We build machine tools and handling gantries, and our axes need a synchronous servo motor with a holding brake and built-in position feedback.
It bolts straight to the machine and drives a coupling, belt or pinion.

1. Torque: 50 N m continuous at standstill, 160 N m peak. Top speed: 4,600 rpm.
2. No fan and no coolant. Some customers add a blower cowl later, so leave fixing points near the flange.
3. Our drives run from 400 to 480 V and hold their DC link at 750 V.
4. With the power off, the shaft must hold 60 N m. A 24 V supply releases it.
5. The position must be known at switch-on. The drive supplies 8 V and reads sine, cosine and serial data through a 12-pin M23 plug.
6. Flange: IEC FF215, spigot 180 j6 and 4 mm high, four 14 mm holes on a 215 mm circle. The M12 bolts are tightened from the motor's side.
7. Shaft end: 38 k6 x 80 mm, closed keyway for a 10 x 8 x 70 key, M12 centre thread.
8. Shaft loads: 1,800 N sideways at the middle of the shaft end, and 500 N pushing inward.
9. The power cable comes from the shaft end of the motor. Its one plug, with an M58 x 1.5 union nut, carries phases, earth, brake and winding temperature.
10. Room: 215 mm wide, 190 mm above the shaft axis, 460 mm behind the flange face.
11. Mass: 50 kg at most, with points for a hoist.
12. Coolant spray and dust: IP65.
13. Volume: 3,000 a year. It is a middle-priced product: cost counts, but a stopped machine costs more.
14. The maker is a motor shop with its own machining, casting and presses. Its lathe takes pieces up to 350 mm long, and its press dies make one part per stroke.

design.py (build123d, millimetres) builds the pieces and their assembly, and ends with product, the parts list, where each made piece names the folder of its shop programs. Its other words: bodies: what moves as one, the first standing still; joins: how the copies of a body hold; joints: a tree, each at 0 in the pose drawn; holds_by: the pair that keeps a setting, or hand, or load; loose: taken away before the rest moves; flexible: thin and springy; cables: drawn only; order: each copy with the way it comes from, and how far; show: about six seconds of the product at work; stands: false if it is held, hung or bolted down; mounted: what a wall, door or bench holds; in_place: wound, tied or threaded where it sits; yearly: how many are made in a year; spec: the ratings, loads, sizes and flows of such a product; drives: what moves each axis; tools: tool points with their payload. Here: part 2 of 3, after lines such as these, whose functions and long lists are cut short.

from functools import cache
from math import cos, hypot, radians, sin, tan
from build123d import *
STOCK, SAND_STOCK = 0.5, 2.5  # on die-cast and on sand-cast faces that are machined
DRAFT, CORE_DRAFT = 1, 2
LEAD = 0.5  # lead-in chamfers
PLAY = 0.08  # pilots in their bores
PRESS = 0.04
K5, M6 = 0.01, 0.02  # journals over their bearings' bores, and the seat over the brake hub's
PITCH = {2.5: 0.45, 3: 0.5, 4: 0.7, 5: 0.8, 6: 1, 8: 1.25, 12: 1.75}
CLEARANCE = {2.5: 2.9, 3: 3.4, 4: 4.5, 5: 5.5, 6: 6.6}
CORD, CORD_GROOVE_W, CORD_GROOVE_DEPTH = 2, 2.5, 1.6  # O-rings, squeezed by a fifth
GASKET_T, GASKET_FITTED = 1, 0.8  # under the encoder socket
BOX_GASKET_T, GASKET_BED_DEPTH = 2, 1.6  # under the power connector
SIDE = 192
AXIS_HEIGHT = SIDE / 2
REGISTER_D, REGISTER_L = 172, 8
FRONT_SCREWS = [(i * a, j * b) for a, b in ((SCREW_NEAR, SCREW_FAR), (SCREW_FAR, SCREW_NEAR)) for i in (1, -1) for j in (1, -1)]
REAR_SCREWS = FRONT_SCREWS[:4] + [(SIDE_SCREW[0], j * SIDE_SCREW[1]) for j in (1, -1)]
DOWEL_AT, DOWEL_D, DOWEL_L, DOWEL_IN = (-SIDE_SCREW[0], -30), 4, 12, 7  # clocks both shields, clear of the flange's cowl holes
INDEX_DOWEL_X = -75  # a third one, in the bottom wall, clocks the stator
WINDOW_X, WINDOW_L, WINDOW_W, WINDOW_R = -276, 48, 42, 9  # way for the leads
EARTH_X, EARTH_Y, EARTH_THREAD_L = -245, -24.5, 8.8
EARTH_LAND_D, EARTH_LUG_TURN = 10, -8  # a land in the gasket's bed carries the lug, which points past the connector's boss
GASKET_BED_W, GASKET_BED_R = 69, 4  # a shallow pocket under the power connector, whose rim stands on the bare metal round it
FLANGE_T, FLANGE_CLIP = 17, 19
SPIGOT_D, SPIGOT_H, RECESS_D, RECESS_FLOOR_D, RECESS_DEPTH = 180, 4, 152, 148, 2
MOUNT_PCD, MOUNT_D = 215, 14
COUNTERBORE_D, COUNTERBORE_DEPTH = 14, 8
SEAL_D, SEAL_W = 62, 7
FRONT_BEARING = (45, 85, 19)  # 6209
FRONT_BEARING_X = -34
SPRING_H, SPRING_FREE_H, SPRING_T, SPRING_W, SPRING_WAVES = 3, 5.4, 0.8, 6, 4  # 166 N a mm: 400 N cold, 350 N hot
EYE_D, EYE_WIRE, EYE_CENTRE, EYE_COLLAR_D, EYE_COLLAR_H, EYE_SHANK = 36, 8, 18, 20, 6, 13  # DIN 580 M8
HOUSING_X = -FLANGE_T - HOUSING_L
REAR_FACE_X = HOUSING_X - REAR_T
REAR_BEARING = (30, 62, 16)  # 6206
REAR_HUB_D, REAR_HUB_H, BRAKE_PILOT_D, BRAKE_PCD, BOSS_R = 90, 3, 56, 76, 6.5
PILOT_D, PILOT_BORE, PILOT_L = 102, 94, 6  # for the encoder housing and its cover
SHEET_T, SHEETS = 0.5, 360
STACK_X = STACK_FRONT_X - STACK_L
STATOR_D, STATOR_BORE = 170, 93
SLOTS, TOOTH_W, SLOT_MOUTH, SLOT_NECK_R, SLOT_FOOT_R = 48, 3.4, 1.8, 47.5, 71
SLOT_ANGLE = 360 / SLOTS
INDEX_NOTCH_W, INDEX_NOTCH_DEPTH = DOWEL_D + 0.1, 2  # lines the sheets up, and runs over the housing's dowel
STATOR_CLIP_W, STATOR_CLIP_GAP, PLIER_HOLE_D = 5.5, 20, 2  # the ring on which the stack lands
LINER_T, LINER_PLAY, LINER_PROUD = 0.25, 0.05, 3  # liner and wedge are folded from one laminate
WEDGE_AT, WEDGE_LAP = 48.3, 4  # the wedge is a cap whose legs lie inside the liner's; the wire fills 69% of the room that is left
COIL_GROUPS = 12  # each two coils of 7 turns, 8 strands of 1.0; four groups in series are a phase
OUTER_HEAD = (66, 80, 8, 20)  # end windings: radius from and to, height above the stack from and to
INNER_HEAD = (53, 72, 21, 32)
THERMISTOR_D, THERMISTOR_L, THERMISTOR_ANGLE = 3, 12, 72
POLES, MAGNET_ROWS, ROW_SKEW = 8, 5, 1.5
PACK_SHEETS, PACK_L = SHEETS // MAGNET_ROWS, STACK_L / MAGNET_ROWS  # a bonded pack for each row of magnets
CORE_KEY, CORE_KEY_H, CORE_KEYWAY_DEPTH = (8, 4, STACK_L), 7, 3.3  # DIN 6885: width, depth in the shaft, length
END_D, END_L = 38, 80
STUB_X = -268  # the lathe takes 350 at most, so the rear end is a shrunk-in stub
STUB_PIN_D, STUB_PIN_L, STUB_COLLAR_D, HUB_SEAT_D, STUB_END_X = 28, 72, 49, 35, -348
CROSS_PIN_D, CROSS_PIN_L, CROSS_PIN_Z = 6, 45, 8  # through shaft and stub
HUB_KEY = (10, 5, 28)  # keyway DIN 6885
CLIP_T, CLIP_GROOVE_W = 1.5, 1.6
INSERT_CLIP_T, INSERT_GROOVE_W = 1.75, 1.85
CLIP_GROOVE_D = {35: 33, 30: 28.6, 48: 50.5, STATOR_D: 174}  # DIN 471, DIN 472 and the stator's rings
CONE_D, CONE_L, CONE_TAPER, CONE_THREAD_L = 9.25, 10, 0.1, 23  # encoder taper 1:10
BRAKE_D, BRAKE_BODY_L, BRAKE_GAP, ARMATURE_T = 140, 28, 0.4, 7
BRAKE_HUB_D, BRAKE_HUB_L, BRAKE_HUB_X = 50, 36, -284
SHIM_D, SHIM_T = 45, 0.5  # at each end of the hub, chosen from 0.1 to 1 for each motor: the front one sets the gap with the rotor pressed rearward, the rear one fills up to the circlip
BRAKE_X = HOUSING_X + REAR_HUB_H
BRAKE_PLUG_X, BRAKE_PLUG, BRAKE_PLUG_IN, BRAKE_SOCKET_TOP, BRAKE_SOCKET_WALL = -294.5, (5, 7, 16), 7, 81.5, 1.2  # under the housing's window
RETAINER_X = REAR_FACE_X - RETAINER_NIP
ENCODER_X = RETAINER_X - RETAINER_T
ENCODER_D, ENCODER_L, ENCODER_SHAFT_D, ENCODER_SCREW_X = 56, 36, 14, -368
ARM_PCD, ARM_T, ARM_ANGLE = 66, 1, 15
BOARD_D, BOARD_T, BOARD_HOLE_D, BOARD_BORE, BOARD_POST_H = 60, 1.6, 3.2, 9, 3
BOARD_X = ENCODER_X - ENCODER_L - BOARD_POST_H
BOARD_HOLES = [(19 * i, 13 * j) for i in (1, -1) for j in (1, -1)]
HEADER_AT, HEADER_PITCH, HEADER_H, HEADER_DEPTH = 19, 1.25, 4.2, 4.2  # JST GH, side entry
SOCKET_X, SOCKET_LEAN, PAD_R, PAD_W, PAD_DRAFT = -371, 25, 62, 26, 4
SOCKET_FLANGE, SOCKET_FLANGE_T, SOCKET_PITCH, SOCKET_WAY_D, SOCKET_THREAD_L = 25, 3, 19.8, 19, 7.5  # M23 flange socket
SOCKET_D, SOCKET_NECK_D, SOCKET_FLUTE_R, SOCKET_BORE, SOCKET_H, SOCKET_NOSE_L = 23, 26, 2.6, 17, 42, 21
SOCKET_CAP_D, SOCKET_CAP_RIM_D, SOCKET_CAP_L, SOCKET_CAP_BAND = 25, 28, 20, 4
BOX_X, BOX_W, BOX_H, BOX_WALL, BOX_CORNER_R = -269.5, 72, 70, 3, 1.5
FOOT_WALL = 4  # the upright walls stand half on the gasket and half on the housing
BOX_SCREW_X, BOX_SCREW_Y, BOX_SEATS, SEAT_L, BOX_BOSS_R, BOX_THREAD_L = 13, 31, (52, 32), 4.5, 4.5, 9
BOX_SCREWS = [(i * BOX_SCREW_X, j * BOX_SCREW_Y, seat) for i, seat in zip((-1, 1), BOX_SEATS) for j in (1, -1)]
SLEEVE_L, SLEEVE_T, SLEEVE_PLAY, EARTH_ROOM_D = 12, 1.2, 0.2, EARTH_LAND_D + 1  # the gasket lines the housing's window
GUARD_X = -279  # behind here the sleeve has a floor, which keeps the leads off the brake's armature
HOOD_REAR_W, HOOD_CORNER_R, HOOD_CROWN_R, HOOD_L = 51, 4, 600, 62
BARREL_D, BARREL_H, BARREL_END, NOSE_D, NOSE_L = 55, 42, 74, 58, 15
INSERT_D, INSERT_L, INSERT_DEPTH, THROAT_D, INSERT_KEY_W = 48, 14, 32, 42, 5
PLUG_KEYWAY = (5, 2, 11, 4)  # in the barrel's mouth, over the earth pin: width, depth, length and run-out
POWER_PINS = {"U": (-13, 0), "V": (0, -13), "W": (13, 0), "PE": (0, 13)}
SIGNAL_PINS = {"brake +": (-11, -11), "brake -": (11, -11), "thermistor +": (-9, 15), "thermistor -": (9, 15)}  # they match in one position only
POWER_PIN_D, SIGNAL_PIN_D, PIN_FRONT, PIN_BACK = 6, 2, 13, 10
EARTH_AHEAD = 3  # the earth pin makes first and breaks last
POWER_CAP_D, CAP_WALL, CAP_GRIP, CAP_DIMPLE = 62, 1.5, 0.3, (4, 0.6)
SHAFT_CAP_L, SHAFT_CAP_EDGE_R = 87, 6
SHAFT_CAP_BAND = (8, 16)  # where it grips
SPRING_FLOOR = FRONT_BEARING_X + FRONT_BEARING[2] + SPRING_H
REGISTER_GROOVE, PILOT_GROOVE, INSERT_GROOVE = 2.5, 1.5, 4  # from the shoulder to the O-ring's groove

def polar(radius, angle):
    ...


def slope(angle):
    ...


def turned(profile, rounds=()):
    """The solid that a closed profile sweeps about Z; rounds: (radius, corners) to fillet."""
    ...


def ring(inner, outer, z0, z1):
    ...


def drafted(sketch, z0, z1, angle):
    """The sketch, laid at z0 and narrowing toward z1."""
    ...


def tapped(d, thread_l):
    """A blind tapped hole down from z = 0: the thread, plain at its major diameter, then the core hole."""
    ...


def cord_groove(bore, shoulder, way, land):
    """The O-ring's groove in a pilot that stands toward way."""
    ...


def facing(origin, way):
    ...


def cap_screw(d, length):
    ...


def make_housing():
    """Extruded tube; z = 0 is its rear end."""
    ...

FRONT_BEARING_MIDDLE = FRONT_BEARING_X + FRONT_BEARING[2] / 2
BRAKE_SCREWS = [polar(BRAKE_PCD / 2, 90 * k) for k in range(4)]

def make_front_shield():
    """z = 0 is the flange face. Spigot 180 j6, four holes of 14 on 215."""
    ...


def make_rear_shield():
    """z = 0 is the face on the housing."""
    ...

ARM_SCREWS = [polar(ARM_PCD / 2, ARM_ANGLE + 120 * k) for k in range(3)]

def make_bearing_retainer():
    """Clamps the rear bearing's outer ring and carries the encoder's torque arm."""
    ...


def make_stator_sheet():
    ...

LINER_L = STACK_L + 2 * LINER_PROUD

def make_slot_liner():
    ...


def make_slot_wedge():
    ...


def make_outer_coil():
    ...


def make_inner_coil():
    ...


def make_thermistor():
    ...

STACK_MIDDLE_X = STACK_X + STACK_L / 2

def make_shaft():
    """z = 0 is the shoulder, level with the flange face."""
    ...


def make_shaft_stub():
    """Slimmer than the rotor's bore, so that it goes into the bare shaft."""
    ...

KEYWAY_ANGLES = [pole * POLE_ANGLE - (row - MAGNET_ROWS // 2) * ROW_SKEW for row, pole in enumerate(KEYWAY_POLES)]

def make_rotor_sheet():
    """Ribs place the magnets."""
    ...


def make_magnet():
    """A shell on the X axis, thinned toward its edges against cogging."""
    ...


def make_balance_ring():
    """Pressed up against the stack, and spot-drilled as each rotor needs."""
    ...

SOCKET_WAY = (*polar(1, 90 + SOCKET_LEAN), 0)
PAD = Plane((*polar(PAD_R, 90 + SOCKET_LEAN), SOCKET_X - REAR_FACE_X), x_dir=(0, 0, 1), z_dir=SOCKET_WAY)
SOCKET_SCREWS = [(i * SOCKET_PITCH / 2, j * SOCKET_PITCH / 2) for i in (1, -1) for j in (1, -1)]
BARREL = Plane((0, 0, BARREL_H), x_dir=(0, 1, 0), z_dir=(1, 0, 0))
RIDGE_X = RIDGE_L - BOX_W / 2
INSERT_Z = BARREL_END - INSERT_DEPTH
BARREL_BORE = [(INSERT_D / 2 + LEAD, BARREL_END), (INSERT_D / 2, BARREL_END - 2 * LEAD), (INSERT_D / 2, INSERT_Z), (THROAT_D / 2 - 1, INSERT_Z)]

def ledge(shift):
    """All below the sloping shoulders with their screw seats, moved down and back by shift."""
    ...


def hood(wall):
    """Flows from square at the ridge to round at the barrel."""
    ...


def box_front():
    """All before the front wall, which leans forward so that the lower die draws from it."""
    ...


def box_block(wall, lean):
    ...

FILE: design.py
@cache
def connector_room():
    with BuildPart() as room:
        add(ledge(BOX_WALL))
        with Locations(*[(x, y) for x, y, _ in BOX_SCREWS]):
            add(turned([(0, -1), (BOX_BOSS_R, -1), (BOX_BOSS_R + BOX_H * slope(1.2), BOX_H), (0, BOX_H)]), mode=Mode.SUBTRACT)
        add(hood(BOX_WALL))
        add(box_block(FOOT_WALL, 1.2), mode=Mode.INTERSECT)
    return room.part


def barrel_core():
    """The cored bore, with a notch in its shoulder that clocks the insert, and the keyway that clocks the cable's plug; its run-out lets the insert's O-ring pass."""
    width, depth, length, run_out = PLUG_KEYWAY
    bore, throat, end, tail = INSERT_D / 2, THROAT_D / 2, BARREL_END + STOCK, BOX_W / 2 - 10
    with BuildSketch() as notch:
        with Locations((0, 1 - throat)):
            RectangleRounded(INSERT_KEY_W, 6, 1)
    with BuildPart() as core:
        add(turned([(0, end), (bore - 0.2, end), (bore - 0.9, INSERT_Z + STOCK), (throat, INSERT_Z + STOCK), (throat - 0.6, tail), (0, tail)]))
        add(drafted(notch.sketch, INSERT_Z + STOCK, tail, CORE_DRAFT))
        for z, top in ((end, bore + depth + length * slope(CORE_DRAFT)), (BARREL_END - length, bore + depth), (BARREL_END - length - run_out, bore - 1)):
            with BuildSketch(Plane.XY.offset(z)):
                with Locations((0, top)):
                    RectangleRounded(width + 2 * (z - BARREL_END + length) * slope(CORE_DRAFT), 6, LEAD, align=(Align.CENTER, Align.MAX))
        loft(ruled=True)
    return BARREL * core.part


@cache
def connector_casting():
    neck, nose, root, step, end = BARREL_D / 2, NOSE_D / 2 + STOCK, RIDGE_X + HOOD_L, BARREL_END - NOSE_L, BARREL_END + STOCK
    with BuildPart() as casting:
        add([ledge(0), hood(0)])
        add(box_block(0, DRAFT), mode=Mode.INTERSECT)
        add(box_front(), mode=Mode.SUBTRACT)
        add(BARREL * turned([(0, root), (neck, root), (neck, step - LEAD), (nose, step), (nose - 0.3, end), (0, end)]))
        add([connector_room(), barrel_core()], mode=Mode.SUBTRACT)
    return casting.part


def make_connector_body():
    """z = 0 lies on the housing; the barrel points along X."""
    nose, clip = NOSE_D / 2, INSERT_Z + INSERT_L
    with BuildPart() as body:
        add(connector_casting())
        split(bisect_by=Plane.XY)
        add(BARREL * turned([(0, INSERT_Z), *BARREL_BORE[-2::-1], (nose - 1, BARREL_END), (nose, BARREL_END - 1), (nose, BARREL_END - NOSE_L - 1),
                             (nose + 1, BARREL_END - NOSE_L - 1), (nose + 1, BARREL_END + 2), (0, BARREL_END + 2)]), mode=Mode.SUBTRACT)
        add(BARREL * ring(INSERT_D / 2 - 1, CLIP_GROOVE_D[INSERT_D] / 2, clip, clip + INSERT_GROOVE_W), mode=Mode.SUBTRACT)
        with Locations(*BOX_SCREWS):
            Hole(CLEARANCE[4] / 2, BOX_H)
    return body.part


def sleeve_section(inset):
    with BuildSketch() as section:
        with Locations((WINDOW_X - BOX_X, 0)):
            RectangleRounded(WINDOW_L - 2 * inset, WINDOW_W - 2 * inset, WINDOW_R - inset)
    return section.sketch


def sleeve_room():
    """The sleeve's inside: down to its floor, and through it over the end winding and round the brake's plug."""
    with BuildPart() as room:
        with BuildSketch(Plane.XY.offset(BOX_GASKET_T)):
            add(sleeve_section(SLEEVE_PLAY + SLEEVE_T))
        extrude(amount=SLEEVE_T - SLEEVE_L - BOX_GASKET_T)
        with BuildSketch():
            add(sleeve_section(SLEEVE_PLAY + SLEEVE_T))
            with Locations((GUARD_X - BOX_X, 0)):
                Rectangle(BOX_W, BOX_W, align=(Align.MAX, Align.CENTER), mode=Mode.SUBTRACT)
            with Locations((BRAKE_PLUG_X - BOX_X, 0)):
                RectangleRounded(BRAKE_PLUG[0] + 2, BRAKE_PLUG[1] + 2, 1)
        extrude(amount=-SLEEVE_L)
    return room.part


def make_connector_gasket():
    """Seals the connector's foot; its sleeve is the grommet that keeps the leads off the window's edges and the brake."""
    with BuildPart() as gasket:
        with BuildSketch():
            RectangleRounded(GASKET_BED_W - 2 * SLEEVE_PLAY, GASKET_BED_W - 2 * SLEEVE_PLAY, GASKET_BED_R)
            with Locations(*[(x, y) for x, y, _ in BOX_SCREWS]):
                Circle(CLEARANCE[4] / 2, mode=Mode.SUBTRACT)
            with Locations((EARTH_X - BOX_X, EARTH_Y)):
                Circle(EARTH_ROOM_D / 2, mode=Mode.SUBTRACT)
        extrude(amount=BOX_GASKET_T)
        extrude(sleeve_section(SLEEVE_PLAY), -SLEEVE_L)
        add(sleeve_room(), mode=Mode.SUBTRACT)
    return gasket.part


# ================================================================ bought parts
def bearing_ring(size, outer):
    """One ring of a sealed ball bearing; the outer one is drawn with its seals and the row of balls."""
    bore, rim, width = size[0] / 2, size[1] / 2, size[2]
    land, ball, gap = bore + 0.28 * (rim - bore), 0.12 * width, 0.05 * outer
    track = [(land + gap, width / 2 + 2 * ball - gap), (land + gap - ball, width / 2), (land + gap, width / 2 - 2 * ball + gap)]
    if not outer:
        return turned([(bore, 1), (bore + 1, 0), (land, 0), *track[::-1], (land, width), (bore + 1, width), (bore, width - 1)])
    seal = rim - 0.3 * (rim - bore)
    return turned([(land + gap, LEAD), (seal, LEAD), (seal, 0), (rim - 1, 0), (rim, 1), (rim, width - 1), (rim - 1, width), (seal, width), (seal, width - LEAD), (land + gap, width - LEAD), *track])


def make_front_bearing_inner():
    return bearing_ring(FRONT_BEARING, False)


def make_front_bearing_outer():
    return bearing_ring(FRONT_BEARING, True)


def make_rear_bearing_inner():
    return bearing_ring(REAR_BEARING, False)


def make_rear_bearing_outer():
    return bearing_ring(REAR_BEARING, True)


def make_wave_spring():
    """Free, it is 2.4 taller than its room."""
    swing, outer = (SPRING_H + 0.2 - SPRING_T) / 2, FRONT_BEARING[1] / 2 - LEAD
    rims = [Edge.make_spline([Vector(*polar(r, a), swing - 0.1 + swing * cos(radians(SPRING_WAVES * a))) for a in range(0, 360, 15)], periodic=True, parameters=list(range(25)))
            for r in (outer - SPRING_W, outer)]
    with BuildPart() as spring:
        add(Solid.extrude(Face.make_surface_from_curves(*rims), (0, 0, SPRING_T)))
    return spring.part


def make_shaft_seal():
    """DIN 3760 AS; z = 0 is its outer face."""
    lip, rim = FRONT_BEARING[0] / 2 - 0.15, SEAL_D / 2 + 0.15
    return turned([(rim - LEAD, 0), (rim, -LEAD), (rim, -SEAL_W), (rim - 2, -SEAL_W), (rim - 2, -2.5), (lip + 3.5, -2.5), (lip + 3.5, -6), (lip + 1, -6), (lip, -4.5), (lip + 1, -2),
                   (lip + 0.3, -0.6), (lip + 4, -0.6), (lip + 4.5, 0)])


def o_ring(bore):
    with BuildPart() as seal:
        Torus((bore + CORD) / 2, CORD / 2)
    return seal.part


def make_shield_o_ring():
    return o_ring(REGISTER_D - 2 * CORD)


def make_insert_o_ring():
    return o_ring(INSERT_D - 2 * CORD)


def make_bearing_o_ring():
    return o_ring(FRONT_BEARING[1])


def make_cover_o_ring():
    return o_ring(PILOT_D - 2 * CORD)


def circlip(d, way, thickness=CLIP_T):
    """Sits in its groove and stands toward way: 1 on a shaft, -1 in a bore."""
    seat = CLIP_GROOVE_D[d] / 2
    with BuildPart() as clip:
        with BuildSketch():
            Circle(max(seat, seat + 3.5 * way))
            Circle(min(seat, seat + 3.5 * way), mode=Mode.SUBTRACT)
            with Locations(*[polar(seat + 3 * way, -90 + a) for a in (-14, 14)]):
                Circle(2.5)
                Circle(1.1, mode=Mode.SUBTRACT)
            with Locations((0, -seat)):
                Rectangle(2.5, 12, mode=Mode.SUBTRACT)
        extrude(amount=thickness)
    return clip.part


def make_hub_circlip():
    return circlip(HUB_SEAT_D, 1)


def make_bearing_circlip():
    return circlip(REAR_BEARING[0], 1)


def make_insert_circlip():
    return circlip(INSERT_D, -1, INSERT_CLIP_T)


def make_stator_clip():
    """Goes into the empty housing, closed by pliers."""
    seat = CLIP_GROOVE_D[STATOR_D] / 2
    with BuildPart() as clip:
        add(ring(seat - STATOR_CLIP_W, seat, 0, CLIP_T))
        with Locations((0, -seat)):
            Box(STATOR_CLIP_GAP, 4 * STATOR_CLIP_W, 4 * CLIP_T, mode=Mode.SUBTRACT)
        with Locations(*[polar(seat - STATOR_CLIP_W + 1.8, -90 + a) for a in (-9, 9)]):
            Hole(PLIER_HOLE_D / 2)
    return clip.part


KEY_H = 8


def parallel_key(size, height):
    with BuildPart() as key:
        with BuildSketch():
            SlotOverall(size[2], size[0])
        extrude(amount=height)
    return key.part


def make_brake_key():
    return parallel_key(HUB_KEY, KEY_H)


def make_core_key():
    return parallel_key(CORE_KEY, CORE_KEY_H)


def make_cross_pin():
    """A slotted spring pin, drawn a little larger than its hole; z = 0 is its middle."""
    r, end = (CROSS_PIN_D + PRESS) / 2, CROSS_PIN_L / 2
    with BuildPart() as pin:
        add(turned([(r - 1.2, -end), (r - LEAD, -end), (r, 1 - end), (r, end - 1), (r - LEAD, end), (r - 1.2, end)]))
        with Locations((r, 0)):
            Box(r, LEAD, CROSS_PIN_L, mode=Mode.SUBTRACT)
    return pin.part


def make_brake_shim():
    return ring(HUB_SEAT_D / 2 + 0.05, SHIM_D / 2, 0, SHIM_T)


def make_brake_magnet():
    """Permanent magnet and release coil; z = 0 lies on the rear shield."""
    bore, pilot, rim, pole = BRAKE_HUB_D / 2 + 1, (BRAKE_PILOT_D - PLAY) / 2, BRAKE_D / 2, BRAKE_BODY_L
    with BuildPart() as magnet:
        add(turned([(bore, -2), (pilot - LEAD, -2), (pilot, -1.5), (pilot, 0), (rim - 10, 0), (rim, 6), (rim, pole), (rim - 6, pole), (rim - 6, pole - 2), (rim - 22, pole - 2), (rim - 22, pole),
                    (rim - 30, pole), (rim - 30, pole - 10), (bore, pole - 10)]))
        with Locations(*[facing((x, y, 0), (0, 0, -1)) for x, y in BRAKE_SCREWS]):
            add(tapped(6, 11), mode=Mode.SUBTRACT)
    return magnet.part


def make_brake_hub():
    """Flanged hub with the armature on its leaf springs; z = 0 lies on the front shim."""
    bore, hub, rim = HUB_SEAT_D / 2, BRAKE_HUB_D / 2, BRAKE_D / 2
    face = BRAKE_X + BRAKE_BODY_L + BRAKE_GAP - BRAKE_HUB_X
    with BuildPart() as armature:
        add(turned([(bore + LEAD, 0), (rim - 14, 0), (rim - 14, face + ARMATURE_T), (rim, face + ARMATURE_T), (rim, face), (rim - 30, face), (rim - 30, face + ARMATURE_T - 1),
                    (hub, face + ARMATURE_T - 1), (hub, -BRAKE_HUB_L), (bore, -BRAKE_HUB_L), (bore, -LEAD)]))
        with Locations((0, bore - HUB_KEY[1] + (KEY_H + 0.3) / 2)):
            Box(HUB_KEY[0] + 2 * K5, KEY_H + 0.3, 2 * BRAKE_HUB_L + 2, mode=Mode.SUBTRACT)
    return armature.part


def brake_plug(play):
    """Keyed by a cut corner, with a barb that latches in the socket's wall; z = 0 is its tip."""
    length, width, height = BRAKE_PLUG
    with BuildPart() as body:
        with BuildSketch() as section:
            Rectangle(length - play, width - play)
            chamfer(section.vertices().group_by(Axis.X)[0].sort_by(Axis.Y)[0], 1.5)
        extrude(amount=height)
        with BuildSketch(Plane.XZ):
            with Locations(((length - play) / 2, BRAKE_PLUG_IN / 2)):
                Polygon((0, -2), (LEAD, 0), (LEAD, 0.5 - play / 2), (0, 0.5 - play / 2), align=None)
        extrude(amount=1.5 - play / 2, both=True)
    return body.part


def make_brake_plug():
    return brake_plug(0.1)


def make_brake_socket():
    """Its foot is fast on the magnet's rim, and it reaches forward over the armature; z = 0 is its floor."""
    length, width, _ = (size + 2 * BRAKE_SOCKET_WALL for size in BRAKE_PLUG)
    rim = BRAKE_D / 2 + BRAKE_PLUG_IN - BRAKE_SOCKET_TOP
    with BuildPart() as socket:
        with BuildSketch(Plane.XZ):
            Polygon((length / 2, BRAKE_PLUG_IN), (-length / 2, BRAKE_PLUG_IN), (-2 * length, rim + 2), (-2 * length, rim), (-length / 2, rim), (-length / 2, -2), (length / 2, -2), align=None)
        extrude(amount=width / 2, both=True)
        add(brake_plug(0), mode=Mode.SUBTRACT)
    return socket.part


POST_HOLES = [tuple(Vector(spot).rotate(Axis.Z, SOCKET_LEAN))[:2] for spot in BOARD_HOLES]


def make_encoder():
    """Case with scanning unit and torque arm; z = 0 lies on the retainer."""
    bore, case = ENCODER_SHAFT_D / 2 + 0.05, ENCODER_D / 2
    with BuildPart() as encoder:
        add(turned([(case - 5, 0), (case - 3, 0), (case - 3, -4), (case, -4), (case, 1 - ENCODER_L), (case - 1, -ENCODER_L), (bore, -ENCODER_L), (bore, -20), (bore + 3, -20), (bore + 3, -16), (bore, -16),
                    (bore, -4), (case - 5, -4)]))
        with BuildSketch():
            with PolarLocations(ARM_PCD / 2 - 2.75, 3, ARM_ANGLE):
                RectangleRounded(13, 8, 2)
            with Locations(*ARM_SCREWS):
                Circle(CLEARANCE[3] / 2, mode=Mode.SUBTRACT)
        extrude(amount=-ARM_T)
        with Locations(*[facing((x, y, -ENCODER_L - BOARD_POST_H), (0, 0, -1)) for x, y in POST_HOLES]):
            Cylinder(3, BOARD_POST_H, align=(Align.CENTER, Align.CENTER, Align.MAX))
            add(tapped(3, 6), mode=Mode.SUBTRACT)
    return encoder.part


def make_encoder_shaft():
    """Its taper is drawn into the stub by the central screw; z = 0 as for the case."""
    r, cone, mouth, seat = ENCODER_SHAFT_D / 2, CONE_D / 2, STUB_END_X - ENCODER_X, ENCODER_SCREW_X - ENCODER_X
    return turned([(2.1, mouth + CONE_L), (cone - CONE_L * CONE_TAPER / 2, mouth + CONE_L), (cone, mouth), (cone, -1), (r, -1), (r, -16.05), (r + 2.5, -16.05), (r + 2.5, -19.95), (r, -19.95),
                   (r, 2 - ENCODER_L), (4, 2 - ENCODER_L), (4, seat), (2.1, seat)])


SOCKET_TAIL, SOCKET_INSERT_TOP = 11, SOCKET_H - 12


def make_socket_insert():
    """Twelve pins; its collar is caught in the shell, and the lead is crimped on behind."""
    r = SOCKET_BORE / 2
    with BuildPart() as insert:
        add(turned([(0, -SOCKET_TAIL), (r, -SOCKET_TAIL), (r, SOCKET_INSERT_TOP), (0, SOCKET_INSERT_TOP)]))
        with BuildSketch(Plane.XY.offset(SOCKET_FLANGE_T)):
            RegularPolygon(r + 1.5, 6)
        extrude(amount=4)
        with BuildSketch(Plane.XY.offset(SOCKET_INSERT_TOP)):
            for radius, count in ((6, 9), (2.2, 3)):
                with PolarLocations(radius, count):
                    Circle(0.5)
        extrude(amount=7)
    return insert.part


def make_encoder_socket():
    """M23 flange socket, fluted for its screws; z = 0 lies on its gasket."""
    tail, neck, nose, step = SOCKET_WAY_D / 2 - 0.1, SOCKET_NECK_D / 2, SOCKET_D / 2, SOCKET_H - SOCKET_NOSE_L
    with BuildPart() as socket:
        with BuildSketch():
            RectangleRounded(SOCKET_FLANGE, SOCKET_FLANGE, 2.5)
            with Locations(*SOCKET_SCREWS):
                Circle(CLEARANCE[2.5] / 2, mode=Mode.SUBTRACT)
        extrude(amount=SOCKET_FLANGE_T)
        with BuildSketch():
            Circle(neck)
            Rectangle(SOCKET_FLANGE, SOCKET_FLANGE, mode=Mode.INTERSECT)
            with Locations(*SOCKET_SCREWS):
                Circle(SOCKET_FLUTE_R, mode=Mode.SUBTRACT)
        extrude(amount=step)
        add(turned([(0, -SOCKET_TAIL), (tail, -SOCKET_TAIL), (tail, step), (nose, step), (nose, SOCKET_H - LEAD), (nose - LEAD, SOCKET_H), (0, SOCKET_H)]))
        Cylinder(SOCKET_BORE / 2, 2 * SOCKET_H, mode=Mode.SUBTRACT)
        add(make_socket_insert(), mode=Mode.SUBTRACT)
    return socket.part


def make_power_insert():
    with BuildPart() as insert:
        with BuildSketch():
            Circle(INSERT_D / 2 - PLAY)
            for pins, d in ((POWER_PINS, POWER_PIN_D), (SIGNAL_PINS, SIGNAL_PIN_D)):
                with Locations(*pins.values()):
                    Circle(d / 2, mode=Mode.SUBTRACT)
        extrude(amount=INSERT_L - 0.05)
        add(cord_groove(INSERT_D, 0, 1, INSERT_GROOVE), mode=Mode.SUBTRACT)
        with Locations((0, 0.5 - THROAT_D / 2)):
            Box(INSERT_KEY_W - 0.4, 4, 3, align=(Align.CENTER, Align.CENTER, Align.MAX))
    return insert.part


def contact(d, ahead=0):
    """Pin in front of the insert, crimp barrel behind it."""
    r, tip = d / 2, INSERT_L + PIN_FRONT + ahead
    return turned([(0, tip), (r, tip), (r, 0), (r + LEAD, 0), (r + LEAD, -PIN_BACK), (0, -PIN_BACK)], [(0.8 * r, [(r, tip)])])


def make_power_contact():
    return contact(POWER_PIN_D)


def make_earth_contact():
    return contact(POWER_PIN_D, EARTH_AHEAD)


def make_signal_contact():
    return contact(SIGNAL_PIN_D)


LUG_T, LUG_BARREL = 1, (9, 15, 2.8)  # crimp barrel: from, to, radius
WASHER_D, WASHER_BORE, WASHER_T, LOCK_T = 10, 5.3, 1, 0.5


def make_earth_washer():
    return ring(WASHER_BORE / 2, WASHER_D / 2, 0, WASHER_T)


def make_lock_washer():
    return ring(WASHER_BORE / 2, WASHER_D / 2, 0, LOCK_T)


def make_earth_lug():
    start, end, r = LUG_BARREL
    with BuildPart() as lug:
        with BuildSketch():
            Circle(WASHER_D / 2)
            with Locations((-start / 2 - 1, 0)):
                Rectangle(start + 2, r)
            Circle(WASHER_BORE / 2, mode=Mode.SUBTRACT)
        extrude(amount=LUG_T)
        with BuildSketch(Plane.YZ.offset(-start)):
            with Locations((0, r + 0.3)):
                Circle(r)
        extrude(amount=start - end)
    return lug.part


def header(ways):
    """Keyed side-entry socket; its mouth looks along +Y."""
    width = (ways - 1) * HEADER_PITCH + 4.5
    with BuildPart() as socket:
        Box(width, HEADER_DEPTH, HEADER_H, align=(Align.CENTER, Align.CENTER, Align.MIN))
        add(plug(ways, 0), mode=Mode.SUBTRACT)
    return socket.part


def plug(ways, play):
    width = (ways - 1) * HEADER_PITCH + 2.5
    with BuildPart() as housing:
        with BuildSketch(Plane.XZ.offset(1)):
            with Locations((0, 2)):
                Rectangle(width - play, 2.6 - play)
            with Locations((0, 3.3)):
                Rectangle(3 - play, 1 - play)
        extrude(amount=-5.5)
    return housing.part


def make_line_header():
    return header(10)


def make_line_plug():
    return plug(10, 0.02)


def make_scanner_header():
    return header(8)


def make_scanner_plug():
    return plug(8, 0.02)


def make_lifting_eye():
    """z = 0 is the collar's seat."""
    collar = EYE_COLLAR_D / 2
    with BuildPart() as eye:
        add(turned([(0, -EYE_SHANK), (3.2, -EYE_SHANK), (4, 0.8 - EYE_SHANK), (4, 0), (collar, 0), (collar, EYE_COLLAR_H - 2), (collar - 1.5, EYE_COLLAR_H), (3, EYE_COLLAR_H + 1.5), (0, EYE_COLLAR_H + 1.5)]))
        with Locations(Location((0, 0, EYE_CENTRE), (90, 0, 0))):
            Torus((EYE_D - EYE_WIRE) / 2, EYE_WIRE / 2)
    return eye.part


def dimple(top):
    """The hollow in the middle of a cap's top, from its rim to the axis."""
    r, depth = CAP_DIMPLE
    return [(r, top), (r - 1, top - depth), (0, top - depth)]


def make_shaft_cap():
    """A band inside grips the shaft; z = 0 is its mouth."""
    bore, grip, skin, top = END_D / 2 + 0.1, (END_D - CAP_GRIP) / 2, END_D / 2 + CAP_WALL, SHAFT_CAP_L
    low, high = SHAFT_CAP_BAND
    return turned([(bore + LEAD, 0), (skin, 0), (skin, top), *dimple(top), (0, top - 2), (bore, top - 2), (bore, high + 2), (grip, high), (grip, low), (bore, low - 2), (bore, 2)],
                  [(SHAFT_CAP_EDGE_R, [(skin, top)]), (SHAFT_CAP_EDGE_R - CAP_WALL, [(bore, top - 2)])])


def make_power_cap():
    """A flanged plug; z = 0 lies on the barrel's mouth."""
    plug_r, rim = (INSERT_D + CAP_GRIP) / 2, POWER_CAP_D / 2
    return turned([*dimple(CAP_WALL)[::-1], (rim, CAP_WALL), (rim, 0), (plug_r, 0), (plug_r, -9), (plug_r - LEAD, -10), (plug_r - CAP_WALL, -10), (plug_r - CAP_WALL, 0), (0, 0)],
                  [(LEAD, [(rim, CAP_WALL)])])


def make_socket_cap():
    """z = 0 lies on the socket's mouth."""
    bore, skin, rim = (SOCKET_D - CAP_GRIP) / 2, SOCKET_CAP_D / 2, SOCKET_CAP_RIM_D / 2
    return turned([*dimple(CAP_WALL)[::-1], (rim, CAP_WALL), (rim, 0), (skin + LEAD, -LEAD), (skin + LEAD, -SOCKET_CAP_BAND), (skin, -SOCKET_CAP_BAND), (skin, -SOCKET_CAP_L),
                   (bore + 0.3, -SOCKET_CAP_L), (bore, 1 - SOCKET_CAP_L), (bore, 0), (0, 0)], [(LEAD, [(rim, CAP_WALL)])])


def make_dowel():
    with BuildPart() as dowel:
        Cylinder(DOWEL_D / 2, DOWEL_L, align=(Align.CENTER, Align.CENTER, Align.MIN))
        chamfer(dowel.edges().filter_by(GeomType.CIRCLE), 0.4)
    return dowel.part


SCREWS = {"Front screw": (6, 25), "Rear screw": (6, 30), "Brake screw": (6, 35), "Cover screw": (4, 60), "Encoder screw": (4, 40), "Small screw": (3, 6), "Socket screw": (2.5, 10),
          "Long connector screw": (4, 60), "Short connector screw": (4, 40), "Earth screw": (5, 10)}
PAINTED_SCREWS = ("Rear screw", "Cover screw", "Socket screw", "Long connector screw", "Short connector screw")


def make_screw(name):
    return cap_screw(*SCREWS[name])


# ================================================================ places
def along(x, u=0, v=0, turn=0):
    """A place at x along the motor, u to the far side and v above the axis, turned about the axis."""
    return Plane((x, u, AXIS_HEIGHT + v), x_dir=(0, 1, 0), z_dir=(1, 0, 0)).location * Rot(0, 0, turn)


def rearward(x, u=0, v=0):
    return along(x, u, v) * Rot(180, 0, 0)


def round_the_axis(x, radius, angle):
    u, v = polar(radius, angle)
    return [x, u, AXIS_HEIGHT + v]


BOX = Pos(BOX_X, 0, SIDE)
INSERT = BOX * BARREL.location * Pos(0, 0, INSERT_Z)
PAD_PLACE = along(REAR_FACE_X) * PAD.location
SOCKET = PAD_PLACE * Pos(0, 0, GASKET_FITTED)
BOARD = rearward(BOARD_X) * Rot(0, 0, 180 - SOCKET_LEAN)
LINE_HEADER, SCANNER_HEADER = (BOARD * Rot(0, 0, turn) * Pos(0, HEADER_AT, BOARD_T) for turn in (0, 180))
BRAKE_SOCKET = Pos(BRAKE_PLUG_X, 0, AXIS_HEIGHT + BRAKE_SOCKET_TOP - BRAKE_PLUG_IN)
PLUG_X = BOARD_X - BOARD_T - 2
EARTH = Pos(EARTH_X, EARTH_Y, SIDE + WASHER_T) * Rot(0, 0, EARTH_LUG_TURN)
COIL_ANGLE = 360 / COIL_GROUPS
THERMISTOR_X = STACK_X - OUTER_HEAD[3] - THERMISTOR_D / 2
THERMISTOR = along(THERMISTOR_X, turn=THERMISTOR_ANGLE) * Pos(OUTER_HEAD[1] - 5, 0, 0) * Rot(-90, 0, 0)
AHEAD, BEHIND, UP, DOWN = [1, 0, 0], [-1, 0, 0], [0, 0, 1], [0, 0, -1]
SOCKET_OUT = [0, *SOCKET_WAY[:2]]


def point(place, *offset):
    return list((place * Pos(*offset)).position)


def back(way):
    return [-v for v in way]


def copies(name, count, first=1):
    return [f"{name}-{k}" for k in range(first, first + count)]


def put(names, way=None, travel=None):
    return {"put": [names] if isinstance(names, str) else names, **({"from": way, "travel": travel} if way else {})}


def cable(d, finish, *way):
    return {"d": d, "finish": finish, "through": [["frame", list(spot), list(direction)] for spot, direction in way]}


def in_box(x, y, z, direction):
    """A cable's point, from the middle of the power connector's foot."""
    return point(BOX, x, y, z), direction


def lead(d, finish, pin, *way):
    """Into a contact's crimp barrel. Each lead loops through the connector's hood, so that its contact reaches out of the barrel to be latched into the insert."""
    return cable(d, finish, *way, (point(INSERT, *{**POWER_PINS, **SIGNAL_PINS}[pin], -PIN_BACK), AHEAD))


def tangent(angle, way=1):
    return [0, *polar(way, angle + 90)]


def phase_lead(pin, finish, group, loop_x, loop_y):
    """Rises from the top of a coil group's end winding."""
    y = POWER_PINS[pin][0]
    radius, x = (INNER_HEAD[1], STACK_X - INNER_HEAD[2] - 5) if group % 2 else (OUTER_HEAD[1], STACK_X - OUTER_HEAD[2] - 5)
    return lead(5, finish, pin, ([x, y, AXIS_HEIGHT + (radius**2 - y**2) ** 0.5], UP), ([x, y, SIDE - 12], UP),
                in_box(loop_x, loop_y, 30, UP), in_box(loop_x, loop_y, 44, UP), in_box(loop_x + 15, loop_y, 59, AHEAD))


def brake_lead(pin, finish, side):
    return lead(1.8, finish, pin, (point(BRAKE_SOCKET, 0, 1.5 * side, BRAKE_PLUG[2]), UP), in_box(-17, 8 * side, 4, [0.6, 0.8 * side, 0]), in_box(2, 20 * side, 9, AHEAD),
                in_box(9, 20 * side, 16, UP), in_box(2, 20 * side, 23, BEHIND), in_box(-6, 20 * side, 30, UP), in_box(2, 19 * side, 37, AHEAD))


def thermistor_lead(pin, side):
    y = SIGNAL_PINS[pin][0]
    return lead(1.2, "white plastic", pin, (point(THERMISTOR, 0.7 * side, 0, THERMISTOR_L / 2), tangent(THERMISTOR_ANGLE)), in_box(3, 13 + side, -10, UP), in_box(4, 6 + side, 0, [0.6, -0.6, 0.5]), in_box(20, y, 14, UP),
                in_box(8, y, 26, BEHIND), in_box(-8, y, 38, UP), in_box(8, y, 50, AHEAD))


def on_board_side(side, radius, x):
    """In the plane of the encoder socket: side 1 is the socket's, -1 the opposite one."""
    return round_the_axis(x, side * radius, 90 + SOCKET_LEAN)


def head_point(group, offset, d, lift=0):
    """On the rear end winding of a coil group, offset degrees from its middle."""
    angle = group * COIL_ANGLE + offset
    radius, height = (INNER_HEAD[1] + d / 2, INNER_HEAD[2] + 5 + lift) if group % 2 else (OUTER_HEAD[1] - 5 + lift, OUTER_HEAD[3] + d / 2)
    return round_the_axis(STACK_X - height, radius, angle), tangent(angle)


STATOR_SHEETS, ROTOR_SHEETS = copies("Stator sheet", SHEETS), copies("Rotor sheet", SHEETS)
PACKS = [ROTOR_SHEETS[k * PACK_SHEETS:(k + 1) * PACK_SHEETS] for k in range(MAGNET_ROWS)]
LINERS, WEDGES = copies("Slot liner", SLOTS), copies("Slot wedge", SLOTS)
COILS = [f"{('Outer', 'Inner')[k % 2]} coil-{k // 2 + 1}" for k in range(COIL_GROUPS)]
MAGNETS = copies("Magnet", POLES * MAGNET_ROWS)
MAGNET_ROW_COPIES = [MAGNETS[k * POLES:(k + 1) * POLES] for k in range(MAGNET_ROWS)]
SLOT_COIL = [COILS[(k // 4 + (k % 4 < 2)) % COIL_GROUPS] for k in range(SLOTS)]
CONTACTS = [*copies("Power contact", 3), "Earth contact-1", *copies("Signal contact", 4)]

WIRE = "enamelled copper wire 1.0, grade 2, class F, wound as two coils of 7 turns x 8 strands, their end turns wrapped in aramid paper"
BEARING_GRADE = "ACM seals and polyurea grease to 150 C"
FRONT_BEARING_NAME, REAR_BEARING_NAME = f"ball bearing 6209-2RS C3, 45 x 85 x 19, {BEARING_GRADE}", f"ball bearing 6206-2RS C3, 30 x 62 x 16, {BEARING_GRADE}"
BRAKE_NAME = "permanent-magnet holding brake 70 N m, 24 V 31 W, with socket"
ENCODER_NAME = "optical absolute encoder 56, sine and cosine with serial line and motor data memory, 5 V 0.4 W, taper shaft and torque arm"
SOCKET_NAME, INSERT_NAME = "M23 flange socket, 12 pins, IP67", "power contact insert 48, polarised, 3 x 70 A, leading earth and 4 signal contacts, 630 V"
BLACK = "#1b1e1e paint"

def threads(d, spots, z0, z1, male=False):
    return [{"male": male, "d": d, "pitch": PITCH[d], "from": [x, y, z0], "to": [x, y, z1]} for x, y in spots]


product = {
    "name": "Synchronous servo motor, 192 flange, 50 N m",
    "yearly": 3000,
    "pieces": {
        # Joint faces and bores are masked for painting. Shields and connector body are earthed through them: each is screwed down bare metal to bare metal.
        "Housing": {"folder": "housing", "material": "aluminium 6063-T6", "finish": BLACK},
        "Front shield": {"folder": "front_shield", "material": "aluminium A356", "finish": BLACK, "inside": "aluminium"},  # its flange face is masked and stays bright too
        "Rear shield": {"folder": "rear_shield", "material": "aluminium A356", "finish": BLACK},
        "Bearing retainer": {"folder": "bearing_retainer", "material": "free-cutting steel 11SMnPb30", "finish": "zinc steel"},
        "Stator sheet": {"folder": "stator_sheet", "material": "electrical steel M400-50A", "finish": "steel"},
        # Liners and wedges are of the class F grade DMD: polyester film between two resin-soaked polyester fleeces.
        "Slot liner": {"folder": "slot_liner", "material": "PET", "finish": "#e9e2c8 plastic"},
        "Slot wedge": {"folder": "slot_wedge", "material": "PET", "finish": "#d9cfa5 plastic"},
        "Shaft": {"folder": "shaft", "material": "steel C45", "finish": "steel"},
        "Shaft stub": {"folder": "shaft_stub", "material": "steel C45", "finish": "steel"},
        "Rotor sheet": {"folder": "rotor_sheet", "material": "electrical steel M400-50A", "finish": "steel"},
        "Balance ring": {"folder": "balance_ring", "material": "aluminium 6061-T6", "finish": "aluminium"},
        "Encoder housing": {"folder": "encoder_housing", "material": "aluminium A380", "finish": BLACK},
        "Encoder cover": {"folder": "encoder_cover", "material": "aluminium A380", "finish": BLACK},
        "Socket gasket": {"folder": "socket_gasket", "material": "rubber FKM", "finish": "black rubber"},
        "Data board": {"folder": "data_board", "material": "FR4", "finish": "green"},
        "Connector body": {"folder": "connector_body", "material": "aluminium A380", "finish": BLACK},
        "Connector gasket": {"folder": "connector_gasket", "material": "rubber FKM", "finish": "black rubber"},
        "Outer coil": {"bought": WIRE, "material": "copper", "finish": "copper", "grams": 420},
        "Inner coil": {"bought": WIRE + ", long", "material": "copper", "finish": "copper", "grams": 460},
        "Thermistor": {"bought": "NTC winding thermistor with leads, to 200 C", "finish": "white plastic", "grams": 0.2},
        "Magnet": {"bought": "NdFeB shell magnet N35UH 28 x 36 x 5, coated, unmagnetised", "material": "NdFeB", "finish": "nickel", "grams": 33},
        "Rotor band": {"bought": "aramid roving in epoxy, wound on", "material": "aramid", "finish": "#c9a227 plastic", "flexible": True, "grams": 25},  # limp only until it is cured
        "Front bearing inner": {"bought": FRONT_BEARING_NAME, "material": "bearing steel 100Cr6", "finish": "steel", "grams": 130},
        "Front bearing outer": {"bought": FRONT_BEARING_NAME, "material": "bearing steel 100Cr6", "finish": "steel", "grams": 290},
        "Rear bearing inner": {"bought": REAR_BEARING_NAME, "material": "bearing steel 100Cr6", "finish": "steel", "grams": 60},
        "Rear bearing outer": {"bought": REAR_BEARING_NAME, "material": "bearing steel 100Cr6", "finish": "steel", "grams": 140},
        "Wave spring": {"bought": f"wave spring washer 84 x 72 x {SPRING_T}, {SPRING_WAVES} waves, {SPRING_FREE_H} high, 400 N at {SPRING_H}", "material": "spring steel", "finish": "blackened steel",
                        "flexible": True, "grams": 9},
        "Shaft seal": {"bought": "radial shaft seal DIN 3760 AS 45 x 62 x 7, FKM", "material": "rubber FKM", "finish": "#241d1a rubber", "grams": 17},
        # All O-rings go in greased.
        "Bearing O-ring": {"bought": "ORING 85x2", "material": "rubber FKM"},
        "Shield O-ring": {"bought": "ORING 168x2", "material": "rubber FKM"},
        "Cover O-ring": {"bought": "ORING 98x2", "material": "rubber FKM"},
        "Insert O-ring": {"bought": "ORING 44x2", "material": "rubber FKM"},
        "Hub circlip": {"bought": "circlip DIN 471 35 x 1.5", "material": "spring steel", "finish": "blackened steel", "flexible": True, "grams": 4},
        "Bearing circlip": {"bought": "circlip DIN 471 30 x 1.5", "material": "spring steel", "finish": "blackened steel", "flexible": True, "grams": 3},
        "Insert circlip": {"bought": "circlip DIN 472 48 x 1.75", "material": "spring steel", "finish": "blackened steel", "flexible": True, "grams": 7},
        "Stator clip": {"bought": "snap ring for a bore of 170, light series, 5.5 x 1.5, with plier holes", "material": "spring steel", "finish": "blackened steel", "flexible": True, "grams": 34},
        "Brake key": {"bought": "parallel key DIN 6885 A 10 x 8 x 28", "material": "steel C45", "finish": "steel", "grams": 16},
        "Core key": {"bought": "parallel key DIN 6885 A 8 x 7 x 180", "material": "steel C45", "finish": "steel", "grams": 78},
        "Cross pin": {"bought": "slotted spring pin ISO 8752 6 x 45", "material": "spring steel", "finish": "blackened steel", "grams": 6},
        "Brake shim": {"bought": "shim ring DIN 988 35 x 45 x 0.5", "material": "steel", "finish": "steel", "grams": 2.5},
        "Brake socket": {"bought": BRAKE_NAME, "material": "PBT-GF30 V0", "finish": "black plastic", "grams": 2},
        "Brake plug": {"bought": "keyed latching plug, 2 ways, 5 A", "material": "PBT-GF30 V0", "finish": "white plastic", "grams": 1},
        "Brake magnet": {"bought": BRAKE_NAME, "material": "steel", "finish": "zinc steel", "grams": 2500, "threads": threads(6, BRAKE_SCREWS, 0, 11)},
        "Brake hub": {"bought": BRAKE_NAME, "material": "steel", "finish": "blackened steel", "grams": 1300},
        "Encoder": {"bought": ENCODER_NAME, "material": "aluminium", "finish": "aluminium", "grams": 210, "threads": threads(3, POST_HOLES, BOARD_X - ENCODER_X, BOARD_X - ENCODER_X + 6)},
        "Encoder shaft": {"bought": ENCODER_NAME, "material": "steel", "finish": "steel", "grams": 40},
        "Encoder socket": {"bought": SOCKET_NAME, "material": "zinc", "finish": BLACK, "grams": 45},
        "Socket insert": {"bought": SOCKET_NAME, "material": "PBT-GF30 V0", "finish": "grey plastic", "grams": 10},
        "Power insert": {"bought": INSERT_NAME, "material": "PA6-GF30 V0", "finish": "grey plastic", "grams": 32},
        "Power contact": {"bought": INSERT_NAME, "material": "brass", "finish": "silver", "grams": 9},
        "Earth contact": {"bought": INSERT_NAME, "material": "brass", "finish": "silver", "grams": 10},
        "Signal contact": {"bought": INSERT_NAME, "material": "brass", "finish": "gold", "grams": 1},
        "Earth lug": {"bought": "ring terminal DIN 46234 5-6", "material": "copper", "finish": "tin", "grams": 2},
        "Earth washer": {"bought": "ISO7089 M5", "finish": "zinc steel"},
        "Lock washer": {"bought": "DIN137 M5"},
        "Line header": {"bought": "JST GH connector, 10 ways", "finish": "white plastic", "grams": 0.4},
        "Line plug": {"bought": "JST GH connector, 10 ways", "finish": "white plastic", "grams": 0.3},
        "Scanner header": {"bought": "JST GH connector, 8 ways", "finish": "white plastic", "grams": 0.3},
        "Scanner plug": {"bought": "JST GH connector, 8 ways", "finish": "white plastic", "grams": 0.2},
        "Lifting eye": {"bought": "lifting eye bolt DIN 580 M8", "material": "steel", "finish": BLACK, "grams": 60, "threads": threads(8, [(0, 0)], 0, -EYE_SHANK, True)},
        "Shaft cap": {"bought": "protective cap 38 x 85", "material": "LDPE", "finish": "#c8141e plastic", "flexible": True, "grams": 16},
        "Power cap": {"bought": "flanged protective plug 48", "material": "LDPE", "finish": "#a01a1a plastic", "flexible": True, "grams": 6},
        "Socket cap": {"bought": "protective cap M23", "material": "LDPE", "finish": "#25292a plastic", "flexible": True, "grams": 2},
        "Dowel": {"bought": f"ISO2338 {DOWEL_D}x{DOWEL_L}"},
        # Class 12.9; all but the earth screw go in with threadlocker.
        **{name: {"bought": f"ISO4762 M{d}x{length}", "finish": BLACK if name in PAINTED_SCREWS else "zinc steel"} for name, (d, length) in SCREWS.items()},
    },
    "bodies": {
        "frame": ["Housing-1"],
        "rotor": ["Shaft-1", "Shaft stub-1", "Cross pin-1", "Core key-1", *ROTOR_SHEETS, *MAGNETS, "Rotor band-1", *copies("Balance ring", 2), "Front bearing inner-1", "Rear bearing inner-1",
                  "Brake key-1", "Brake hub-1", *copies("Brake shim", 2), "Hub circlip-1", "Bearing circlip-1", "Encoder shaft-1", "Encoder screw-1"],
        "shaft cap": ["Shaft cap-1"],
    },
    "joins": [
        *[[a, b, "glue"] for stack in (STATOR_SHEETS, *PACKS) for a, b in zip(stack, stack[1:])],  # bonding varnish
        *[[sheet, "Housing-1", "press"] for sheet in STATOR_SHEETS],  # shrunk in
        *[[liner, coil, "glue"] for liner, coil in zip(LINERS, SLOT_COIL)],  # impregnating resin
        *[[liner, STATOR_SHEETS[SHEETS // 2], "glue"] for liner in LINERS],  # the resin bonds each liner to all sheets
        *[[wedge, coil, "glue"] for wedge, coil in zip(WEDGES, SLOT_COIL)],
        ["Thermistor-1", COILS[2], "glue"],
        ["Shaft stub-1", "Shaft-1", "press"],  # shrunk in
        *[["Cross pin-1", part, "press"] for part in ("Shaft-1", "Shaft stub-1")],
        *[[copy, "Shaft-1", "press"] for copy in (*ROTOR_SHEETS, *copies("Balance ring", 2), "Front bearing inner-1")],
        # A magnet is glued to all the sheets under it, not only to the middle one.
        *[[magnet, pack[PACK_SHEETS // 2], "glue"] for pack, row in zip(PACKS, MAGNET_ROW_COPIES) for magnet in row],
        *[["Rotor band-1", magnet, "glue"] for magnet in MAGNETS],
        *[[copy, "Shaft stub-1", "press"] for copy in ("Brake hub-1", "Rear bearing inner-1")],
        ["Brake plug-1", "Brake socket-1", "snap"],
        ["Shaft seal-1", "Front shield-1", "press"],
        *[[dowel, "Housing-1", "press"] for dowel in copies("Dowel", 3)],
        ["Power cap-1", "Connector body-1", "press"],
        ["Socket cap-1", "Encoder socket-1", "press"],
        ["Line header-1", "Data board-1", "solder"],
        ["Scanner header-1", "Data board-1", "solder"],
    ],
    "joints": [
        {"name": "shaft", "type": "hinge", "on": "frame", "moves": "rotor", "at": [0, 0, AXIS_HEIGHT], "axis": AHEAD},
        # The cap clings to the shaft end by its band, and is pulled off before use.
        {"name": "shaft cap", "type": "slide", "on": "rotor", "moves": "shaft cap", "at": [0, 0, AXIS_HEIGHT], "axis": AHEAD, "range": [0, 110], "loose": True, "holds_by": ["Shaft cap-1", "Shaft-1"]},
    ],
    # All twelve coil groups drive all the magnets
    "drives": [{"joint": "shaft", "by": [COILS[0], MAGNETS[0]], "rated": 50, "peak": 160, "speed": 4600 * 6, "brake": True}],
    "tools": [{"on": "Shaft-1", "at": [END_L / 2, 0, AXIS_HEIGHT], "payload_kg": 183}],  # no weight, but the 1800 N that a belt or pinion may pull
    "stands": False, "mounted": ["Front shield-1"],  # at work it hangs on its flange; until then it lies on its housing
    # Rails, all from the drive in its cabinet, which also holds the stop circuit (it brakes, drops the 24 V, then removes torque):
    #   motor: inverter with its own fuses and current limit, 30.6 A at standstill, 138 A peak -> contacts U, V, W -> leads of 6 mm2 -> four coil groups in series -> star point.
    #          Its regenerative supply on 3 x 400 to 480 V holds the DC link at 750 V, which gives 530 V; the winding makes 114 V at 1000 rpm cold, and 524 V at 4600 rpm.
    #   earth: contact PE -> lead of 6 mm2 -> lug on bare housing metal -> joint faces of shields and connector body
    #   brake: the drive's brake output with its varistor, 24 V 1.29 A -> two signal contacts -> leads of 0.75 mm2 -> plug -> socket on the brake -> release coil
    #   thermistor: the drive's temperature input -> two signal contacts -> leads of 0.25 mm2
    #   encoder: the drive's feedback input, 8 V 0.15 A, with pairs for sine, cosine and RS-485 data -> M23 socket -> screened lead -> data board (5 V regulator, line driver) -> lead
    #            -> scanning unit, which keeps the motor's data
    "cables": [
        phase_lead("U", "black plastic", 4, -17, -14), phase_lead("V", "brown plastic", 3, -23, 4), phase_lead("W", "grey plastic", 2, -17, 14),
        *[cable(3.5, "#d8c9a0 plastic", head_point(k, 24, 3.5, (3.5, 3)[k % 2]), head_point(k + 3, -24, 3.5, (-3, -1)[k % 2])) for k in range(2, 11)],  # from group to group of one phase
        *[cable(3.5, "white plastic", head_point(k, 18, 3.5, 4), head_point(k + 1, 18, 3.5, 4)) for k in (11, 12)],  # star point
        lead(5, "#7aa321 plastic", "PE", (point(EARTH, -LUG_BARREL[1], 0, LUG_BARREL[2] + 0.3), BEHIND), in_box(-10, -19, 5, [-0.9, 0.4, 0.2]), in_box(-26, -6, 26, UP), in_box(-26, -4, 40, UP),
             in_box(-11, -4, 55, AHEAD)),
        brake_lead("brake +", "red plastic", -1), brake_lead("brake -", "blue plastic", 1), thermistor_lead("thermistor +", -1), thermistor_lead("thermistor -", 1),
        cable(3.5, "black plastic", (point(SOCKET, 0, 0, -SOCKET_TAIL), back(SOCKET_OUT)),
              (on_board_side(1, 40.5, (SOCKET_X + PLUG_X) / 2), BEHIND), (on_board_side(1, 29, PLUG_X), back(SOCKET_OUT)), (point(LINE_HEADER, 0, 4.5, 2), back(SOCKET_OUT))),
        cable(3, "grey plastic", (on_board_side(-1, ENCODER_D / 2, SOCKET_X), back(SOCKET_OUT)), (on_board_side(-1, 40, (SOCKET_X + PLUG_X) / 2), BEHIND),
              (on_board_side(-1, 29, PLUG_X), SOCKET_OUT), (point(SCANNER_HEADER, 0, 4.5, 2), SOCKET_OUT)),
    ],
    "order": [
        {"group": "stator", "steps": [
            put(STATOR_SHEETS[0]), *[put(sheet, AHEAD, 2) for sheet in STATOR_SHEETS[1:]],
            put(LINERS, AHEAD, LINER_L),
            *[{"put": [coil], "in_place": "wound"} for coil in COILS[::2] + COILS[1::2]],  # wound on formers and drawn in through the slots' mouths
            put(WEDGES, AHEAD, LINER_L + 40), put("Thermistor-1", BEHIND, 20)]},
        *[{"group": f"pack {k}", "steps": [put(pack[0]), *[put(sheet, AHEAD, 2) for sheet in pack[1:]], put(row, AHEAD, PACK_L + 2)]} for k, (pack, row) in enumerate(zip(PACKS, MAGNET_ROW_COPIES))],
        {"group": "rear shield", "steps": [put("Rear shield-1"), put("Shield O-ring-2", AHEAD, 12), put("Cover O-ring-1", BEHIND, 10)]},
        {"group": "rotor", "steps": [
            put("Shaft-1"), put("Shaft stub-1", BEHIND, 80), put("Cross pin-1", UP, 50), put("Balance ring-1", BEHIND, 295), put("Core key-1", UP, 10),
            *[put(f"@pack {k}", BEHIND, 145 + k * PACK_L) for k in reversed(range(MAGNET_ROWS))], put("Balance ring-2", BEHIND, 105),
            {"put": ["Rotor band-1"], "in_place": "wound"},  # then the rotor is magnetised and balanced
            put(["Front bearing inner-1", "Front bearing outer-1"], AHEAD, 120), put("Brake shim-1", BEHIND, 70), put("Brake key-1", UP, 20),
            put(["Brake magnet-1", "Brake hub-1", "Brake socket-1"], BEHIND, 70), put("Brake shim-2", BEHIND, 35), put("Hub circlip-1", BEHIND, 35),
            put("@rear shield", BEHIND, 35), put(["Rear bearing inner-1", "Rear bearing outer-1"], BEHIND, 30), put("Bearing circlip-1", BEHIND, 15),
            put("Bearing retainer-1", BEHIND, 15), put(copies("Brake screw", 4), BEHIND, 40)]},
        {"group": "front shield", "steps": [put("Front shield-1"), put("Shield O-ring-1", BEHIND, 20), put("Wave spring-1", BEHIND, 30), put("Bearing O-ring-1", BEHIND, 15)]},
        {"group": "encoder housing", "steps": [
            put("Encoder housing-1"), put("Socket gasket-1", SOCKET_OUT, 10), put(["Encoder socket-1", "Socket insert-1"], SOCKET_OUT, 25), put(copies("Socket screw", 4), SOCKET_OUT, 50)]},
        {"group": "data board", "steps": [put("Data board-1"), put(["Line header-1", "Line plug-1"], BEHIND, 10), put(["Scanner header-1", "Scanner plug-1"], BEHIND, 10)]},
        {"group": "encoder cover", "steps": [put("Encoder cover-1"), put("Cover O-ring-2", AHEAD, 10)]},
        {"group": "power insert", "steps": [put(["Power insert-1", *CONTACTS]), put("Insert O-ring-1", BEHIND, 25)]},
        put("Housing-1"), put("Dowel-1", AHEAD, 15), put("Dowel-2", BEHIND, 15), put("Dowel-3", DOWN, 15),
        put("Stator clip-1", BEHIND, 90), put("@stator", AHEAD, 280),
        put("@rotor", BEHIND, 420), put(copies("Rear screw", 6), BEHIND, 35),
        put("@front shield", AHEAD, 120), put(copies("Front screw", 8), AHEAD, 40), put("Shaft seal-1", AHEAD, 95),
        put("Connector gasket-1", UP, 20), put("Brake plug-1", UP, 25), *[put(f"{name}-1", UP, 15) for name in ("Earth washer", "Earth lug", "Lock washer", "Earth screw")],
        # The leads, crimped to their contacts on the bench, are led out through the barrel as the body comes down, and are latched into the insert in front of it.
        put("Connector body-1", UP, 20), put(copies("Long connector screw", 2) + copies("Short connector screw", 2), UP, 80),
        put("@power insert", AHEAD, 50), put("Insert circlip-1", AHEAD, 25),
        put(["Encoder-1", "Encoder shaft-1"], BEHIND, 25), put("Encoder screw-1", BEHIND, 65), put(copies("Small screw", 3), BEHIND, 45),
        put("@data board", BEHIND, 10), put(copies("Small screw", 4, 4), BEHIND, 12),
        put("@encoder housing", BEHIND, 60), put("@encoder cover", BEHIND, 20), put(copies("Cover screw", 4), BEHIND, 80),
        put(copies("Lifting eye", 2), UP, 20), put("Shaft cap-1", AHEAD, 90), put("Power cap-1", AHEAD, 20), put("Socket cap-1", SOCKET_OUT, 30),
    ],
    "show": [
        {"move": {"shaft cap": 110}, "seconds": 1},
        {"move": {"shaft": 90}, "seconds": 0.7}, {"move": {"shaft": -90}, "seconds": 0.9},
        {"move": {"shaft": 1080}, "seconds": 2.6, "steady": True}, {"move": {"shaft": 1440}, "seconds": 1},
    ],
    "spec": {
        "grams": 43800,
        "size": [490, SIDE, 262],  # without the transport caps
        "mates": [["Front shield-1", f"PCD {MOUNT_PCD}"]], "volts": 400, "ip": 65,
        "loads": [{"joint": "shaft", "newton_metres": 160}, {"on": "Shaft-1", "newtons": 1800, "way": DOWN, "at": [END_L / 2, 0, AXIS_HEIGHT]},
                  {"on": "Shaft-1", "newtons": 500, "way": BEHIND, "at": [END_L, 0, AXIS_HEIGHT]}],
    },
}

if __name__ == "__main__":
    stator_sheet, rotor_sheet, liner, wedge, magnet = make_stator_sheet(), make_rotor_sheet(), make_slot_liner(), make_slot_wedge(), make_magnet()
    outer_coil, inner_coil, balance_ring, eye, dowel = make_outer_coil(), make_inner_coil(), make_balance_ring(), make_lifting_eye(), make_dowel()
    shield_o_ring, cover_o_ring, power_contact, signal_contact = make_shield_o_ring(), make_cover_o_ring(), make_power_contact(), make_signal_contact()
    shim = make_brake_shim()
    screw = {name: make_screw(name) for name in SCREWS}
    slots = [along(STACK_X - LINER_PROUD, turn=(k + 0.5) * SLOT_ANGLE) for k in range(SLOTS)]
    packs = [along(STACK_X + row * PACK_L, turn=90 - angle) for row, angle in enumerate(KEYWAY_ANGLES)]
    shield_cord, cover_cord = REGISTER_GROOVE + CORD_GROOVE_W / 2, PILOT_GROOVE + CORD_GROOVE_W / 2
    assembly = Compound(children=[
        along(HOUSING_X) * make_housing(),  # Housing-1
        along(0) * make_front_shield(),  # Front shield-1
        along(HOUSING_X) * make_rear_shield(),  # Rear shield-1
        along(-FLANGE_T - DOWEL_IN, *DOWEL_AT) * dowel,  # Dowel-1
        rearward(HOUSING_X + DOWEL_IN, *DOWEL_AT) * dowel,  # Dowel-2
        Pos(INDEX_DOWEL_X, 0, AXIS_HEIGHT - STATOR_D / 2 + INDEX_NOTCH_DEPTH - 0.2 - DOWEL_L) * dowel,  # Dowel-3
        *[along(-COUNTERBORE_DEPTH, *spot) * screw["Front screw"] for spot in FRONT_SCREWS],  # Front screw
        *[rearward(REAR_FACE_X, *spot) * screw["Rear screw"] for spot in REAR_SCREWS],  # Rear screw
        *[along(x) * shield_o_ring for x in (-FLANGE_T - shield_cord, HOUSING_X + shield_cord)],  # Shield O-ring
        along(-RECESS_DEPTH) * make_shaft_seal(),  # Shaft seal-1
        along(SPRING_FLOOR - SPRING_H) * make_wave_spring(),  # Wave spring-1
        along(FRONT_BEARING_MIDDLE) * make_bearing_o_ring(),  # Bearing O-ring-1
        along(FRONT_BEARING_X) * make_front_bearing_inner(),  # Front bearing inner-1
        along(FRONT_BEARING_X) * make_front_bearing_outer(),  # Front bearing outer-1
        along(HOUSING_X - REAR_BEARING[2]) * make_rear_bearing_inner(),  # Rear bearing inner-1
        along(HOUSING_X - REAR_BEARING[2]) * make_rear_bearing_outer(),  # Rear bearing outer-1
        along(RETAINER_X) * make_bearing_retainer(),  # Bearing retainer-1
        *[along(STACK_X + k * SHEET_T) * stator_sheet for k in range(SHEETS)],  # Stator sheet
        along(STACK_X - CLIP_T) * make_stator_clip(),  # Stator clip-1
        *[slot * Pos(SLOT_FOOT_R) * liner for slot in slots],  # Slot liner
        *[slot * Pos(WEDGE_AT) * Rot(0, 0, 180) * wedge for slot in slots],  # Slot wedge
        *[along(STACK_MIDDLE_X, turn=k * COIL_ANGLE) * outer_coil for k in range(0, COIL_GROUPS, 2)],  # Outer coil
        *[along(STACK_MIDDLE_X, turn=k * COIL_ANGLE) * inner_coil for k in range(1, COIL_GROUPS, 2)],  # Inner coil
        THERMISTOR * make_thermistor(),  # Thermistor-1
        along(0) * make_shaft(),  # Shaft-1
        along(STUB_X) * make_shaft_stub(),  # Shaft stub-1
